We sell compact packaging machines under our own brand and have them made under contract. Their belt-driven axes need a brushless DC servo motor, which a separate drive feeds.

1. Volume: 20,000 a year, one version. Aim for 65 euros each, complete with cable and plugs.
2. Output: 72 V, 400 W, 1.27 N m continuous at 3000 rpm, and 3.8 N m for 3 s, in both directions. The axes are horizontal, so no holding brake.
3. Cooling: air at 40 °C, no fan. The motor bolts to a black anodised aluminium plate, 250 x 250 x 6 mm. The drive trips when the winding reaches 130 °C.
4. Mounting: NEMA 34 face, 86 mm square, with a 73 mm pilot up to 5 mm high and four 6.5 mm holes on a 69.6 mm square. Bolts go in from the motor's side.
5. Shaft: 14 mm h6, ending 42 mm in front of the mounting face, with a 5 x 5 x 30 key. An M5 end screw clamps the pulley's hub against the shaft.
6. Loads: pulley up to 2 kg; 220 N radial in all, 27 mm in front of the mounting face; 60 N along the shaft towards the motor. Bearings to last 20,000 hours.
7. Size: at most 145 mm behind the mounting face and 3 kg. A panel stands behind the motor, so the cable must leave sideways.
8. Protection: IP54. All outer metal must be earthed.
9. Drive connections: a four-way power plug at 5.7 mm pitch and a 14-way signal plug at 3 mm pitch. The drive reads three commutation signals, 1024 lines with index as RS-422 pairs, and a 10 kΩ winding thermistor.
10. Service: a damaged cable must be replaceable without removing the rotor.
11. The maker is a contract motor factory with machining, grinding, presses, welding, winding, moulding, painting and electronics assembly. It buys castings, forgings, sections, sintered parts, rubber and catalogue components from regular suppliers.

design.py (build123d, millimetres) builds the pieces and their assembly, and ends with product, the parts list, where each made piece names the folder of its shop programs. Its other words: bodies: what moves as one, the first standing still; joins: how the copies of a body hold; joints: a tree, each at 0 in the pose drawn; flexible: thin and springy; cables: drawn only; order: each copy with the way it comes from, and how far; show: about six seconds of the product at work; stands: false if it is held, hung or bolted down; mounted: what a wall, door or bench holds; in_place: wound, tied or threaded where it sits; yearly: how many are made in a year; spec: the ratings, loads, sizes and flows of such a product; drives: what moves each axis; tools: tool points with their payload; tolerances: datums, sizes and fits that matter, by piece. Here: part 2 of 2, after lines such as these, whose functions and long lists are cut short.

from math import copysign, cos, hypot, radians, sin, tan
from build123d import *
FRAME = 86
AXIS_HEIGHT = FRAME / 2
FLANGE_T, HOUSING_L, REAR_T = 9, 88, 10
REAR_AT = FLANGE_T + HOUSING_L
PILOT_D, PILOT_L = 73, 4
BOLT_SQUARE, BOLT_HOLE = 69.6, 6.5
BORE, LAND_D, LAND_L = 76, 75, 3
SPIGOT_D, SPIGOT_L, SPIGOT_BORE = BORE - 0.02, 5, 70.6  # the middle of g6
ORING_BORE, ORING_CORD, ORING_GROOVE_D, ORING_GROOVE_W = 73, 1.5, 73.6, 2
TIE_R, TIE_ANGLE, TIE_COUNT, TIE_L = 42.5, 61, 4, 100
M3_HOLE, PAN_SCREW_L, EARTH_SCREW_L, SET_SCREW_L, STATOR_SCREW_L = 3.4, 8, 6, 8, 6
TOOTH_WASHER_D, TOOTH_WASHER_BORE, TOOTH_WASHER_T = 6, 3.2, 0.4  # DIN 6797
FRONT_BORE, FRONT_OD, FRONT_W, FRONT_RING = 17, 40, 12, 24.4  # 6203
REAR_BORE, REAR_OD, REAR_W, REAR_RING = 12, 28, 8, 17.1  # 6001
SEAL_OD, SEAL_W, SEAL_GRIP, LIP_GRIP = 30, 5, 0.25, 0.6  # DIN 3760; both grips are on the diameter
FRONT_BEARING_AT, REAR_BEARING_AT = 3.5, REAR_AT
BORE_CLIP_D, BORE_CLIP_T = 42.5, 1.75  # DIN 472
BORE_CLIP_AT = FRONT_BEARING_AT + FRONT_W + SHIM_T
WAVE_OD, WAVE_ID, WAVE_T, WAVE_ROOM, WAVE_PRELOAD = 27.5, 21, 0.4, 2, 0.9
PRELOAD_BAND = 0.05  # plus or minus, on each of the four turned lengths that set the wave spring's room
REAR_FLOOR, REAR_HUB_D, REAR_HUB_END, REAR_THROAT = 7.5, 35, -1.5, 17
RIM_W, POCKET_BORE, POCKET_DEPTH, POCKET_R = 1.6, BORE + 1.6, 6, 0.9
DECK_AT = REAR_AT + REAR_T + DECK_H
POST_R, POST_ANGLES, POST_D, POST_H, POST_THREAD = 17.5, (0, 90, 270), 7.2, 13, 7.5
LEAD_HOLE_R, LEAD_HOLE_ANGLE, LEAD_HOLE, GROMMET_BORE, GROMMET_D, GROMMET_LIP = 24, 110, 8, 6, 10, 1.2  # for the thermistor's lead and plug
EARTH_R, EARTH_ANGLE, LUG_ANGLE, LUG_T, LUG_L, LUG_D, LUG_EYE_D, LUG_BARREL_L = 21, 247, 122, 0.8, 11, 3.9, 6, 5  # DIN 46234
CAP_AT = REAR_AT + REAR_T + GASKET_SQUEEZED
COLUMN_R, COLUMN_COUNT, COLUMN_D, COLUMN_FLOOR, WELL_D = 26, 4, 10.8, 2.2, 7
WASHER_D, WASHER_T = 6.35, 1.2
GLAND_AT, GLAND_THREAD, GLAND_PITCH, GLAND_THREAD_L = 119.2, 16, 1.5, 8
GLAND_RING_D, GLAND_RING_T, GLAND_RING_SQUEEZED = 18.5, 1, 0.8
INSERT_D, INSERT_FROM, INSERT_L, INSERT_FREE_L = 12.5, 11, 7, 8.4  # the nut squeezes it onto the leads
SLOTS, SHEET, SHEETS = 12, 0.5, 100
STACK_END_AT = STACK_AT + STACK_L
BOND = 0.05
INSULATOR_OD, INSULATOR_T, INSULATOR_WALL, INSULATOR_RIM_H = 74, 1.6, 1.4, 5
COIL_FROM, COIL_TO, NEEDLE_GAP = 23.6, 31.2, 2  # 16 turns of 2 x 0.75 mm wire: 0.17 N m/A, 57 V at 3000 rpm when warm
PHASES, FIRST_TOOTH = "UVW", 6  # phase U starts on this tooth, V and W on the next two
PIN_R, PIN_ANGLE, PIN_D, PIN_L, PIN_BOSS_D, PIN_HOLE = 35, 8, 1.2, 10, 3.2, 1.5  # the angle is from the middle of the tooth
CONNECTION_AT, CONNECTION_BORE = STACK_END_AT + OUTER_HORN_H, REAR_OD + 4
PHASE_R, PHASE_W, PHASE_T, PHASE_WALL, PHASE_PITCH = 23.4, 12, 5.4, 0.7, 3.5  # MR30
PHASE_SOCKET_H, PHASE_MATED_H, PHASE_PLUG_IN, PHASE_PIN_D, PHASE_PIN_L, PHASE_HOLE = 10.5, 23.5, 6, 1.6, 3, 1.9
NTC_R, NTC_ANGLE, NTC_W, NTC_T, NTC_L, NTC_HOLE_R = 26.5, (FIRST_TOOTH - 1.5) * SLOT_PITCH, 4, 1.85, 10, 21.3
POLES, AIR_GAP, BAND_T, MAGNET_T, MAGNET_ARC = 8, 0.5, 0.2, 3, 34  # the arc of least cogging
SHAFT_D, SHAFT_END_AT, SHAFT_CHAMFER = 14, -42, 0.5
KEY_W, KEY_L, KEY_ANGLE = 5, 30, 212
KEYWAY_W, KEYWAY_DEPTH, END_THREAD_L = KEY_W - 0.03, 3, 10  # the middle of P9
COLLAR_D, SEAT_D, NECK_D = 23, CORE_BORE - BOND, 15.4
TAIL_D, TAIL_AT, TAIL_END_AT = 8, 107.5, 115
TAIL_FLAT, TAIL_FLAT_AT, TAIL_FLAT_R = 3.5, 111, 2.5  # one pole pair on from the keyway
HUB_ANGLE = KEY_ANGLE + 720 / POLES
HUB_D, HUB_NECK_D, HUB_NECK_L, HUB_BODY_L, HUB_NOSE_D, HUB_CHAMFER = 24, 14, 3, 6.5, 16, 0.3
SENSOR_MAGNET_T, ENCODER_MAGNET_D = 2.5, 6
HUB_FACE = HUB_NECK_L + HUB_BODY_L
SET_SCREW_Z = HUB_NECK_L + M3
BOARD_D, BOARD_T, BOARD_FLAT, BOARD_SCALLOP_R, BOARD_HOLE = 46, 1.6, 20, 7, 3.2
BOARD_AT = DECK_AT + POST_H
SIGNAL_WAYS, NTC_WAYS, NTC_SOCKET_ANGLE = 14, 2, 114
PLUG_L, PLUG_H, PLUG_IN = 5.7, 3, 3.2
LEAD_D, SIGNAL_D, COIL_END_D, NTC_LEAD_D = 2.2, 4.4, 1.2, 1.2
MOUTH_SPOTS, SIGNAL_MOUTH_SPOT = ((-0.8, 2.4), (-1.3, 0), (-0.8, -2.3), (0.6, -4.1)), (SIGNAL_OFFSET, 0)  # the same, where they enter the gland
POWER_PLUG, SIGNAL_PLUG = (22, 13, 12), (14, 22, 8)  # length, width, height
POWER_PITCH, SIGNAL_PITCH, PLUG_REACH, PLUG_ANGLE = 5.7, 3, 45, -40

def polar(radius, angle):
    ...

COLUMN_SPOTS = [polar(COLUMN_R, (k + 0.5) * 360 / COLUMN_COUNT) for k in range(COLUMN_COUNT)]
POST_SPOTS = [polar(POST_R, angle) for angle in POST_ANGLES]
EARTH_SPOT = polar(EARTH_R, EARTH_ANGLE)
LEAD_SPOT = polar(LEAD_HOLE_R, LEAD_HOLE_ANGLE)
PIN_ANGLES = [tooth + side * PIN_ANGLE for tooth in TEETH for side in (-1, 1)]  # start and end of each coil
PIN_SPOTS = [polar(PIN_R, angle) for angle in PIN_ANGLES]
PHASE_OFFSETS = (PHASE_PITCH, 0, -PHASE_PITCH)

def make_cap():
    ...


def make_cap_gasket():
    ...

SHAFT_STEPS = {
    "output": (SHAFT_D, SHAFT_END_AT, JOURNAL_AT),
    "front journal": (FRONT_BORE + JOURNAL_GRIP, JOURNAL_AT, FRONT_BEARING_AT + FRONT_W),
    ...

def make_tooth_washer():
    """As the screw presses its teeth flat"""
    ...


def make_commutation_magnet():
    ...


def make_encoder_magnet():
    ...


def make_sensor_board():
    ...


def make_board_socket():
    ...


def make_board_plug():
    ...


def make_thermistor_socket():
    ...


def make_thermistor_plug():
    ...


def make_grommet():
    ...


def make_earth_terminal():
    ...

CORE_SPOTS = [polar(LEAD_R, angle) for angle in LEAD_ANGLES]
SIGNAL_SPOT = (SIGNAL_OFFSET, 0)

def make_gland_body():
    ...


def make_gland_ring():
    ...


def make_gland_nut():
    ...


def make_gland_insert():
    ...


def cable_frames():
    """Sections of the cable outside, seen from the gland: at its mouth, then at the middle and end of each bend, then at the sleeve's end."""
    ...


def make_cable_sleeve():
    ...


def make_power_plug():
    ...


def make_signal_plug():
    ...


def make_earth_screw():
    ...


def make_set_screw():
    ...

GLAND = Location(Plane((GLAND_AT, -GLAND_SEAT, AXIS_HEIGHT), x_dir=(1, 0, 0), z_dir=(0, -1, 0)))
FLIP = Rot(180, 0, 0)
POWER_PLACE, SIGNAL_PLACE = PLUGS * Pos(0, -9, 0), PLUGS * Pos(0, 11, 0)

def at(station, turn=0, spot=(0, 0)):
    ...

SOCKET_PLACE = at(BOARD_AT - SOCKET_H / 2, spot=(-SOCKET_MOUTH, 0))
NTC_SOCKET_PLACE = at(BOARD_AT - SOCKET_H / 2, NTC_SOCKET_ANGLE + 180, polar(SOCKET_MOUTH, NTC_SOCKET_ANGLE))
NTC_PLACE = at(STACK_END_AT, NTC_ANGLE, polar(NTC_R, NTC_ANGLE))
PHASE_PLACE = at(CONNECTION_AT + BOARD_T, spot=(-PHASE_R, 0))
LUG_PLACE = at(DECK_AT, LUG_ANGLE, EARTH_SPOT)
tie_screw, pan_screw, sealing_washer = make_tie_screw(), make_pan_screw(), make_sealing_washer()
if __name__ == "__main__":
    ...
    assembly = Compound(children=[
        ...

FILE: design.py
        at(TAIL_AT + SET_SCREW_Z, HUB_ANGLE) * Pos(TAIL_FLAT + SET_SCREW_L, 0, 0) * Rot(0, 90, 0) * make_set_screw(),  # Set screw-1
        at(TAIL_AT + HUB_FACE, HUB_ANGLE) * make_commutation_magnet(),  # Commutation magnet-1
        at(TAIL_AT + HUB_FACE) * make_encoder_magnet(),  # Encoder magnet-1
        at(BOARD_AT + BOARD_T) * FLIP * make_sensor_board(),  # Sensor board-1
        *[at(BOARD_AT + BOARD_T, spot=spot) * pan_screw for spot in POST_SPOTS],  # Board screw
        SOCKET_PLACE * make_board_socket(),  # Board socket-1
        SOCKET_PLACE * make_board_plug(),  # Board plug-1
        NTC_SOCKET_PLACE * make_thermistor_socket(),  # Thermistor socket-1
        NTC_SOCKET_PLACE * make_thermistor_plug(),  # Thermistor plug-1
        at(REAR_AT + REAR_FLOOR, spot=LEAD_SPOT) * make_grommet(),  # Grommet-1
        LUG_PLACE * make_earth_terminal(),  # Earth terminal-1
        at(DECK_AT + LUG_T, spot=EARTH_SPOT) * make_tooth_washer(),  # Tooth washer-1
        at(DECK_AT + LUG_T + TOOTH_WASHER_T, spot=EARTH_SPOT) * make_earth_screw(),  # Earth screw-1
        at(REAR_AT + REAR_T) * make_cap_gasket(),  # Cap gasket-1
        at(CAP_AT) * make_cap(),  # Cap-1
        *[at(DECK_AT + COLUMN_FLOOR, spot=spot) * sealing_washer for spot in COLUMN_SPOTS],  # Sealing washer
        *[at(DECK_AT + COLUMN_FLOOR + WASHER_T, spot=spot) * pan_screw for spot in COLUMN_SPOTS],  # Cap screw
        GLAND * make_gland_body(),  # Gland body-1
        GLAND * make_gland_ring(),  # Gland ring-1
        GLAND * make_gland_insert(),  # Gland insert-1
        GLAND * make_gland_nut(),  # Gland nut-1
        GLAND * make_cable_sleeve(),  # Cable sleeve-1
        POWER_PLACE * make_power_plug(),  # Power plug-1
        SIGNAL_PLACE * make_signal_plug(),  # Signal plug-1
    ])


def waypoint(frame, spot, heading=(0, 0, 1)):
    """A cable's point and direction, given in a frame."""
    point = (frame * Pos(*spot)).position
    return ["stator", list(point), list((frame * Pos(*spot) * Pos(*heading)).position - point)]


def coil_end(angle):
    """A coil's start or end, which the winder wraps on its pin."""
    frame = at(STACK_END_AT + INSULATOR_RIM_H + COIL_END_D / 2, angle)
    return {"d": COIL_END_D, "finish": "copper",
            "through": [waypoint(frame, (radius, 0, 0), (1, 0, 0)) for radius in (COIL_TO / cos(radians(PIN_ANGLE)), PIN_R - PIN_D / 2)]}


def thermistor_lead():
    """Both cores in one sleeve, along the outer side of the connection board's hole and of the grommet."""
    aside = GROMMET_BORE / 2 - NTC_LEAD_D
    return {"d": NTC_LEAD_D, "finish": "white plastic", "through": [
        waypoint(NTC_PLACE, (0, 0, 0)),
        waypoint(at(CONNECTION_AT + BOARD_T, NTC_ANGLE), (NTC_HOLE_R + aside, 0, 0)),
        *[waypoint(at(station, LEAD_HOLE_ANGLE), (LEAD_HOLE_R + aside, 1, 0)) for station in (REAR_AT + REAR_FLOOR, DECK_AT + POST_H / 2)],
        waypoint(NTC_SOCKET_PLACE, (PLUG_IN - PLUG_L, 0, 0), (1, 0, 0))]}


def way_out(mouth, spot):
    """Into the gland, through its insert and along the sleeve."""
    return [waypoint(GLAND, (*mouth, GLAND_RING_SQUEEZED - GLAND_THREAD_L)),
            *[waypoint(GLAND * frame, (*spot, 0)) for frame in (Pos(0, 0, INSERT_FROM), *cable_frames())]]


def power_contact(k):
    across, up = ((1, 1), (-1, 1), (-1, -1), (1, -1))[k]
    return waypoint(POWER_PLACE, (0, across * POWER_PITCH / 2, (POWER_PLUG[2] + up * POWER_PITCH) / 2), (1, 0, 0))


def phase_lead(k, colour):
    return {"d": LEAD_D, "finish": f"{colour} plastic", "through": [
        waypoint(PHASE_PLACE, (0, PHASE_OFFSETS[k], PHASE_MATED_H)), *way_out(MOUTH_SPOTS[k], CORE_SPOTS[k]), power_contact(k)]}


def spigot_fits(face, way):
    return [{"at": [SPIGOT_D / 2, 0, face + way], "size": "js6"},
            {"at": [ORING_GROOVE_D / 2, 0, face + way * SPIGOT_L / 2], "size": "h9", "position": 0.03, "ra": 1.6}]


def shaft_fit(step, size, **more):
    diameter, start, end = SHAFT_STEPS[step]
    return {"at": [-diameter / 2, 0, (start + end) / 2], "size": size, **more}


def copies(piece, count):
    return [f"{piece}-{k + 1}" for k in range(count)]


def put(names, way, travel):
    return {"put": [names] if isinstance(names, str) else names, "from": way, "travel": travel}


STATOR_STACK, ROTOR_STACK = copies("Stator lamination", SHEETS), copies("Rotor lamination", SHEETS)
LINERS, COILS, MAGNETS = copies("Slot liner", SLOTS), copies("Stator coil", SLOTS), copies("Rotor magnet", POLES)
WEDGES, PINS = copies("Slot wedge", SLOTS), copies("Winding pin", len(PIN_SPOTS))
FRONT, REAR, GLAND_SIDE, FAR_SIDE = [-1, 0, 0], [1, 0, 0], [0, -1, 0], [0, 1, 0]
KEY_SIDE, FLAT_SIDE, NTC_SIDE = ([0, *polar(1, angle)] for angle in (KEY_ANGLE, HUB_ANGLE, NTC_SOCKET_ANGLE))
GLAND_NAME = "cable gland M16x1.5, PA6, IP68, with sealing ring and five-hole insert"
CONNECTOR_NAME, NTC_CONNECTOR_NAME = (f"JST GH connector, {ways} ways, keyed and latching, 1 A" for ways in (SIGNAL_WAYS, NTC_WAYS))
PHASE_CONNECTOR_NAME = "MR30 connector, upright on the board, 3 ways, keyed, 500 V, 15 A lasting and 30 A peak"

product = {
    "name": "Brushless DC servo motor, 86 mm frame, 72 V, 400 W",
    "yearly": 20000,
    "pieces": {
        # The front shield's pilot and mounting face are turned after painting and are bright metal
        "Front shield": {"folder": "front_shield", "material": "aluminium A380", "finish": "#141216 paint"},
        "Housing": {"folder": "housing", "material": "aluminium 6063-T6", "finish": "#141216 paint"},
        "Rear shield": {"folder": "rear_shield", "material": "aluminium A380", "finish": "#141216 paint"},
        "Cap": {"folder": "cap", "material": "aluminium A380", "finish": "#141216 paint"},
        "Cap gasket": {"folder": "cap_gasket", "material": "rubber NBR", "finish": "black rubber"},
        # Both laminations are stamped from fully processed strip to EN 10106, insulated on both faces
        "Stator lamination": {"folder": "stator_lamination", "material": "electrical steel M400-50A", "finish": "steel"},
        "Rotor lamination": {"folder": "rotor_lamination", "material": "electrical steel M400-50A", "finish": "steel"},
        "End insulator": {"folder": "end_insulator", "material": "PBT-GF30 V0", "finish": "white plastic"},
        # Liner and wedge: the PET is class F (155 C) DMD, oriented film between two resin-filled polyester fleeces
        "Slot liner": {"folder": "slot_liner", "material": "PET", "finish": "white plastic"},
        "Slot wedge": {"folder": "slot_wedge", "material": "PET", "finish": "white plastic"},
        "Shaft": {"folder": "shaft", "material": "alloy steel 42CrMo4", "finish": "steel"},
        "Balance ring": {"folder": "balance_ring", "material": "brass C260", "finish": "brass"},
        "Sensor hub": {"folder": "sensor_hub", "material": "aluminium 6061-T6", "finish": "aluminium"},
        "Sensor board": {"folder": "sensor_board", "material": "FR4", "finish": "green plastic"},
        "Connection board": {"folder": "connection_board", "material": "FR4", "finish": "green plastic"},
        # Only the wire is bought: the maker winds the coils onto the teeth with a needle winder
        "Stator coil": {"bought": "enamelled copper winding wire 2 x 0.75 mm, class F, 16 turns", "material": "copper", "finish": "copper", "grams": 16.5},
        "Winding pin": {"bought": "solder terminal pin 1.2 x 10, tinned copper", "material": "copper", "finish": "tin", "grams": 0.1},
        "Thermistor": {"bought": "NTC thermistor 10k for windings, 200 C, in a PTFE sleeve, with twin lead", "finish": "white plastic", "grams": 0.3},
        "Rotor magnet": {"bought": "NdFeB arc magnet N38SH, 3 x 49.5", "finish": "nickel", "grams": 12.5},
        "Magnet band": {"bought": "glass-fibre banding sleeve 41 x 0.2 x 50", "finish": "#c8b878 plastic", "grams": 2.5},
        "Key": {"bought": "parallel key DIN 6885 5x5x30, one end round", "material": "steel C45", "finish": "steel", "grams": 6},
        # Both bearings are the sealed kind, 2RS C3
        "Front bearing inner": {"bought": "BEARING 6203"},
        "Front bearing outer": {"bought": "BEARING 6203"},
        "Rear bearing inner": {"bought": "BEARING 6001"},
        "Rear bearing outer": {"bought": "BEARING 6001"},
        "Bearing shim": {"bought": "shim ring DIN 988 28x40x0.3", "material": "steel DC01", "finish": "steel", "grams": 1.5},
        "Bore circlip": {"bought": "circlip DIN 472 40x1.75", "material": "spring steel", "finish": "blackened steel", "grams": 4.7, "flexible": True},
        "Shaft circlip": {"bought": "circlip DIN 471 17x1", "material": "spring steel", "finish": "blackened steel", "grams": 0.9, "flexible": True},
        "Wave spring": {"bought": "wave spring washer 27.5 x 21 x 0.4 for bearing preload", "material": "spring steel", "finish": "blackened steel",
                        "grams": 0.8, "flexible": True},
        "Lip seal": {"bought": "rotary shaft lip seal DIN 3760 17x30x5 FKM", "material": "rubber FKM", "finish": "black rubber", "grams": 5},
        "Sealing washer": {"bought": "self-centring bonded sealing washer M3, 6.35 x 1.2, steel and NBR", "material": "steel DC01",
                           "finish": "zinc steel", "grams": 0.2},
        "Tooth washer": {"bought": "toothed lock washer DIN 6797 A 3.2", "material": "spring steel", "finish": "zinc steel", "grams": 0.05},
        "O-ring": {"bought": "ORING 73x1.5"},
        "Commutation magnet": {"bought": "bonded NdFeB ring magnet 24x16x2.5, 8 poles on the face, north at the flat in its bore, 150 C",
                               "finish": "dark grey plastic", "grams": 4},
        "Encoder magnet": {"bought": "NdFeB disc magnet N35SH, 6x2.5, diametral", "finish": "nickel", "grams": 0.5},
        "Board socket": {"bought": CONNECTOR_NAME, "material": "PA6", "finish": "#e8e0c8 plastic", "grams": 0.5},
        "Board plug": {"bought": CONNECTOR_NAME, "material": "PA6", "finish": "white plastic", "grams": 0.3},
        "Thermistor socket": {"bought": NTC_CONNECTOR_NAME, "material": "PA6", "finish": "#e8e0c8 plastic", "grams": 0.1},
        "Thermistor plug": {"bought": NTC_CONNECTOR_NAME, "material": "PA6", "finish": "white plastic", "grams": 0.1},
        "Phase socket": {"bought": PHASE_CONNECTOR_NAME, "material": "PA6", "finish": "#e0b020 plastic", "grams": 1.2},
        "Phase plug": {"bought": PHASE_CONNECTOR_NAME, "material": "PA6", "finish": "#e0b020 plastic", "grams": 1.6},
        "Grommet": {"bought": "rubber grommet 6x8x10 for a 5 mm wall", "material": "rubber NBR", "finish": "black rubber", "grams": 0.3},
        "Earth terminal": {"bought": "crimp ring terminal DIN 46234 M3, 1.5 mm2", "material": "copper", "finish": "tin", "grams": 0.6},
        "Gland body": {"bought": GLAND_NAME, "material": "PA6", "finish": "black plastic", "grams": 2.5,
                       "threads": [{"male": True, "d": GLAND_THREAD, "pitch": GLAND_PITCH, "from": [0, 0, GLAND_RING_SQUEEZED],
                                    "to": [0, 0, GLAND_RING_SQUEEZED - GLAND_THREAD_L]}]},
        "Gland ring": {"bought": GLAND_NAME, "material": "rubber NBR", "finish": "black rubber", "grams": 0.1},
        "Gland insert": {"bought": GLAND_NAME, "material": "rubber NBR", "finish": "black rubber", "grams": 0.7},
        "Gland nut": {"bought": GLAND_NAME, "material": "PA6", "finish": "black plastic", "grams": 1.2},
        "Cable sleeve": {"bought": "flexible cable sleeve 10 x 0.5", "material": "TPE", "finish": "#26262a rubber", "grams": 1},
        "Power plug": {"bought": "Mega-Fit power plug, 4 ways, keyed, 600 V 23 A", "material": "PA6", "finish": "black plastic", "grams": 5},
        "Signal plug": {"bought": f"Micro-Fit signal plug, {SIGNAL_WAYS} ways, keyed, 5 A", "material": "PA6", "finish": "black plastic", "grams": 3.5},
        "Tie screw": {"bought": f"ISO4762 M4x{TIE_L} thread lock"},  # class 10.9, tightened to 1.5 N m
        "Cap screw": {"bought": f"ISO7045 M3x{PAN_SCREW_L} thread lock"},
        "Board screw": {"bought": f"ISO7045 M3x{PAN_SCREW_L} thread lock"},
        "Earth screw": {"bought": f"ISO7045 M3x{EARTH_SCREW_L}"},
        "Set screw": {"bought": f"ISO4026 M3x{SET_SCREW_L} thread lock"},
        "Stator screw": {"bought": f"ISO4026 M4x{STATOR_SCREW_L} thread lock"},  # the thread lock also seals its hole
    },
    "bodies": {
        "stator": ["Front shield-1"],
        "rotor": ["Shaft-1", "Key-1", *ROTOR_STACK, *MAGNETS, "Magnet band-1", "Balance ring-1", "Balance ring-2", "Front bearing inner-1",
                  "Rear bearing inner-1", "Shaft circlip-1", "Sensor hub-1", "Set screw-1", "Commutation magnet-1", "Encoder magnet-1"],
    },
    "joins": [
        # Epoxy cured at 120 C, hotter than the housing runs, so that the aluminium always squeezes the bond
        *[[sheet, "Housing-1", "glue"] for sheet in STATOR_STACK],
        # Stacking adhesive, dotted onto the strip as it enters the die, bonds each stack into one pack
        *[[sheet, following, "glue"] for stack in (STATOR_STACK, ROTOR_STACK) for sheet, following in zip(stack, stack[1:])],
        # The wire binds insulators and liners to the teeth, and impregnating varnish sets them, the wedges and the thermistor
        ["End insulator-1", STATOR_STACK[0], "glue"],
        ["End insulator-2", STATOR_STACK[-1], "glue"],
        *[[liner, winding, "glue"] for liner, winding in zip(LINERS, COILS)],
        *[[winding, "End insulator-2", "glue"] for winding in COILS],
        *[[wedge, liner, "glue"] for wedge, liner in zip(WEDGES, LINERS)],
        ["Thermistor-1", COILS[FIRST_TOOTH - 1], "glue"],
        *[[pin, "End insulator-2", "glue"] for pin in PINS],  # set in epoxy before winding, which leaves the glass-filled bosses unstressed
        *[[name, "Connection board-1", "solder"] for name in (*PINS, "Phase socket-1")],
        # Retaining compound for 175 C in a sliding fit leaves sheets and brass unstressed; peak torque shears it with 0.15 MPa, and the tabs key the pack
        *[[name, "Shaft-1", "glue"] for name in (*ROTOR_STACK, "Balance ring-1", "Balance ring-2")],
        ["Balance ring-2", ROTOR_STACK[-1], "glue"],
        *[[name, "Shaft-1", "press"] for name in ("Front bearing inner-1", "Rear bearing inner-1")],
        ["Key-1", "Shaft-1", "press"],  # a transition fit, h9 in P9; in use the pulley's hub shuts the key in
        *[[magnet, "Balance ring-1", "glue"] for magnet in MAGNETS],
        *[[magnet, "Magnet band-1", "glue"] for magnet in MAGNETS],
        ["Commutation magnet-1", "Sensor hub-1", "glue"],
        ["Encoder magnet-1", "Sensor hub-1", "glue"],
        ["Bore circlip-1", "Front shield-1", "snap"],
        ["Shaft circlip-1", "Shaft-1", "snap"],
        ["Lip seal-1", "Front shield-1", "press"],
        ["Board socket-1", "Sensor board-1", "solder"],
        ["Thermistor socket-1", "Sensor board-1", "solder"],
    ],
    "joints": [{"name": "shaft", "type": "hinge", "on": "stator", "moves": "rotor", "at": [0, 0, AXIS_HEIGHT], "axis": [1, 0, 0]}],
    "drives": [{"joint": "shaft", "by": ["Stator coil-1", "Rotor magnet-1"], "rated": 1.27, "peak": 3.8, "speed": 18000, "brake": False}],
    # A motor carries no tool: the payload is a pulley or coupling on the key
    "tools": [{"on": "Shaft-1", "at": [SHAFT_END_AT + KEY_L / 2, 0, AXIS_HEIGHT], "payload_kg": 2}],
    # Rails, both from the separate drive, which holds the bridge, the fuse and the stop circuit:
    #   72 V, three phases, 7.3 A rated and 22 A peak: power plug, leads U, V, W of 1.5 mm2, phase plug, connection board, four coils in series a phase.
    #   5 V, 110 mA with all pairs terminated: signal plug, screened cable of seven twisted pairs, board plug, sensor board.
    # The same cable takes the encoder (A, B and Z as RS-422 pairs), the three filtered Hall lines and the thermistor to the drive's inputs.
    # Its screen has a contact in both plugs, and meets the frame at one of the board's posts.
    # The drive allows peak current for 3 s, and trips when the thermistor reads 130 C.
    # The earth lead runs from the power plug to its own screw in the rear shield; housing, front shield and cap are clamped to that on bare faces.
    # There is no brake and no fan. The rating holds in air of 40 C on a black anodised plate 250 x 250 x 6, where 60 W of loss bring the housing to 80 C.
    "cables": [
        *[phase_lead(k, colour) for k, colour in enumerate(("#3f7fc0", "#4fa39a", "#d8b828"))],
        {"d": LEAD_D, "finish": "#7fb040 plastic", "through": [
            waypoint(LUG_PLACE, (LUG_L, 0, LUG_D / 2), (1, 0, 0)),
            waypoint(PHASE_PLACE, (3, -PHASE_W / 2, PHASE_MATED_H + 3), (-1, 0, 1)),
            *way_out(MOUTH_SPOTS[3], CORE_SPOTS[3]), power_contact(3)]},
        {"d": SIGNAL_D, "finish": "black rubber", "through": [
            waypoint(SOCKET_PLACE, (PLUG_IN - PLUG_L, 0, 0), (-1, 0, 0)), *way_out(SIGNAL_MOUTH_SPOT, SIGNAL_SPOT),
            waypoint(SIGNAL_PLACE, (0, 0, SIGNAL_PLUG[2] / 2), (1, 0, 0))]},
        thermistor_lead(),
        *[coil_end(angle) for angle in PIN_ANGLES],
    ],
    "order": [
        # The blanking punch stacks the sheets in the die's choke, where they bond: each pack leaves the press as one part
        *[{"group": name, "steps": [{"put": [stack[0]]}, *[put(sheet, REAR, 5) for sheet in stack[1:]]]}
          for name, stack in (("stator pack", STATOR_STACK), ("rotor pack", ROTOR_STACK))],
        {"group": "connections", "steps": [{"put": ["Connection board-1"]}, put("Phase socket-1", REAR, 10)]},
        {"group": "wound stator", "steps": [
            {"put": ["@stator pack"]},
            put("End insulator-1", FRONT, 10),
            put("End insulator-2", REAR, 10),
            put(PINS, REAR, 20),
            put(LINERS, REAR, 70),
            {"put": COILS, "in_place": "wound"},
            put(WEDGES, REAR, 70),
            put("Thermistor-1", REAR, 25),
            put("@connections", REAR, 30)]},
        {"group": "front end", "steps": [
            {"put": ["Front shield-1"]},
            put(["Front bearing inner-1", "Front bearing outer-1"], REAR, 20),
            put("Bearing shim-1", REAR, 24),
            put("Bore circlip-1", REAR, 28),
            put("O-ring-1", REAR, 15)]},
        {"group": "rotor", "steps": [
            {"put": ["Shaft-1"]},
            *[put(name, REAR, 95) for name in ("Balance ring-1", "@rotor pack")],
            put(MAGNETS, REAR, 95),
            put("Magnet band-1", REAR, 130),
            put("Balance ring-2", REAR, 135),
            put(["Rear bearing inner-1", "Rear bearing outer-1"], REAR, 125),
            put("@front end", FRONT, 85),
            put("Shaft circlip-1", FRONT, 100)]},
        {"group": "rear end", "steps": [
            {"put": ["Rear shield-1"]}, put("O-ring-2", FRONT, 10), put("Grommet-1", REAR, 25), put("Wave spring-1", FRONT, 20)]},
        {"group": "board", "steps": [{"put": ["Sensor board-1"]}, put(["Board socket-1", "Thermistor socket-1"], FRONT, 10)]},
        {"group": "hub", "steps": [{"put": ["Sensor hub-1"]}, put(["Commutation magnet-1", "Encoder magnet-1"], REAR, 10)]},
        *[{"group": f"sealed screw {k + 1}", "steps": [{"put": [f"Cap screw-{k + 1}"]}, put(f"Sealing washer-{k + 1}", FRONT, 10)]}
          for k in range(COLUMN_COUNT)],
        {"group": "earth screw", "steps": [{"put": ["Earth screw-1"]}, put("Tooth washer-1", FRONT, 10)]},
        {"group": "gland", "steps": [{"put": ["Gland body-1"]}, put("Gland ring-1", FAR_SIDE, 10)]},
        # The harness is built and tested on the bench: its leads go through cap, gland and sleeve, and then get the plugs at both ends
        {"group": "cap with harness", "steps": [
            {"put": ["Cap-1"]},
            put("@gland", GLAND_SIDE, 20),
            put("Gland insert-1", GLAND_SIDE, 32),
            put("Gland nut-1", GLAND_SIDE, 44),
            {"put": ["Cable sleeve-1"], "in_place": "threaded"},
            put(["Power plug-1", "Signal plug-1"], REAR, 20)]},
        {"put": ["Housing-1"]},
        put("@wound stator", REAR, 80),
        put("Stator screw-1", FAR_SIDE, 15),
        put("@rotor", FRONT, 185),
        put("@rear end", REAR, 145),
        put(copies("Tie screw", TIE_COUNT), REAR, 250),
        put("@hub", REAR, 165),
        put("Set screw-1", FLAT_SIDE, 25),
        put("Cap gasket-1", REAR, 150),
        # The cap stands back along its leads while their inner ends are fitted; then it slides home, and the gland is tightened
        put(["Phase plug-1", "Earth terminal-1"], REAR, 155),
        put("@earth screw", REAR, 170),
        put("@board", REAR, 185),
        put(copies("Board screw", len(POST_ANGLES)), REAR, 198),
        put("Thermistor plug-1", NTC_SIDE, 12),
        put("Board plug-1", GLAND_SIDE, 12),  # then direct current aligns the rotor, and the encoder's zero is written through the board's pads
        put("@cap with harness", REAR, 232),
        *[put(f"@sealed screw {k + 1}", REAR, 265) for k in range(COLUMN_COUNT)],
        put("Lip seal-1", FRONT, 305),
        put("Key-1", KEY_SIDE, 10),
    ],
    "show": [{"move": {"shaft": 90}, "seconds": 0.8}, {"move": {"shaft": -90}, "seconds": 1.2}, {"move": {"shaft": 1440}, "seconds": 4, "steady": True}],
    "spec": {"grams": 2600,
             "volts": 72, "watts": 400, "ip": 54, "rpm": 3000,
             "mates": [["Front shield-1", f"holes {BOLT_SQUARE}"]],
             "loads": [{"joint": "shaft", "newton_metres": 3.8},
                       {"on": "Shaft-1", "newtons": 220, "way": [0, 0, -1], "at": [SHAFT_END_AT + KEY_L / 2, 0, AXIS_HEIGHT]},
                       {"on": "Shaft-1", "newtons": 60, "way": REAR, "at": [SHAFT_END_AT, 0, AXIS_HEIGHT]}]},
    # Pilot and mounting face run true to the shaft within 0.08, and the shaft's end within 0.035 (IEC 60072-1)
    "tolerances": {
        "Front shield": {"general": "ISO 2768-mK", "datums": [[(FRAME - RIM_W) / 2, 0, FLANGE_T], [SPIGOT_D / 2, 0, FLANGE_T + 1]],
                         "features": [*spigot_fits(FLANGE_T, 1),
                                      {"at": [FRONT_OD / 2, 0, FRONT_BEARING_AT + FRONT_W / 2], "size": "H7", "position": 0.03, "ra": 0.8},
                                      {"at": [SEAL_OD / 2, 0, SEAL_W / 2 - PILOT_L], "size": "H8", "position": 0.05, "ra": 1.6},
                                      {"at": [PILOT_D / 2, 0, -PILOT_L / 2], "size": "h7", "position": 0.04},
                                      {"at": [(FRAME + PILOT_D) / 4, 0, 0], "place": 0.03},
                                      {"at": [FRONT_OD / 2 - 1, 0, FRONT_BEARING_AT], "place": PRELOAD_BAND},
                                      {"at": [(FRONT_OD + BORE_CLIP_D) / 4, 0, BORE_CLIP_AT + BORE_CLIP_T], "place": 0.05}]},
        "Rear shield": {"general": "ISO 2768-mK", "datums": [[(FRAME - RIM_W) / 2, 0, 0], [SPIGOT_D / 2, 0, -1]],
                        "features": [*spigot_fits(0, -1),
                                     {"at": [REAR_OD / 2, 0, REAR_W / 2], "size": "H7", "position": 0.03, "ra": 0.8},
                                     {"at": [REAR_OD / 2 - 2, 0, REAR_W + WAVE_ROOM], "place": PRELOAD_BAND}]},
        "Housing": {"general": "ISO 2768-mK", "datums": [[(FRAME - RIM_W) / 2, 0, 0], [-BORE / 2, 0, HOUSING_L / 2]],
                    "features": [*[{"at": [-BORE / 2, 0, z], "size": "H7"} for z in (SPIGOT_L, HOUSING_L / 2)],
                                 {"at": [(FRAME - RIM_W) / 2, 0, HOUSING_L], "place": PRELOAD_BAND}]},
        "Shaft": {"general": "ISO 2768-mK",
                  "datums": [[0.1 - FRONT_BORE / 2, 0, FRONT_BEARING_AT + FRONT_W / 2], [1.5 - COLLAR_D / 2, 0, FRONT_BEARING_AT + FRONT_W]],
                  "features": [shaft_fit("output", "h6", position=0.02, ra=0.4), shaft_fit("front journal", "h5", ra=0.4),
                               shaft_fit("rotor seat", "h7", position=0.04, ra=1.6), shaft_fit("rear journal", "h5", position=0.02, ra=0.4),
                               shaft_fit("tail", "h6", position=0.02, ra=0.4),
                               # Flanks of the keyway; its width is also gauged to P9
                               *[{"at": [SHAFT_D / 2 - 2, side * KEYWAY_W / 2, SHAFT_END_AT + KEY_L / 2], "place": 0.02} for side in (1, -1)],
                               {"at": [-REAR_BORE / 2 - 0.6, 0, REAR_BEARING_AT], "place": PRELOAD_BAND}]},
        "Sensor hub": {"general": "ISO 2768-fH", "datums": [[-(TAIL_D + HUB_NECK_D) / 4, 0, 0], [-TAIL_D / 2, 0, HUB_NECK_L]],
                       "features": [{"at": [-TAIL_D / 2, 0, HUB_NECK_L], "size": "H7"},
                                    {"at": [BOND - HUB_NOSE_D / 2, 0, HUB_FACE + 1], "size": "h9", "position": 0.05},
                                    {"at": [-BOND - ENCODER_MAGNET_D / 2, 0, HUB_FACE + 1], "size": "H9", "position": 0.05}]},
    },
    "stands": False,
    "mounted": ["Front shield-1"],  # in use four bolts hold the flange
}
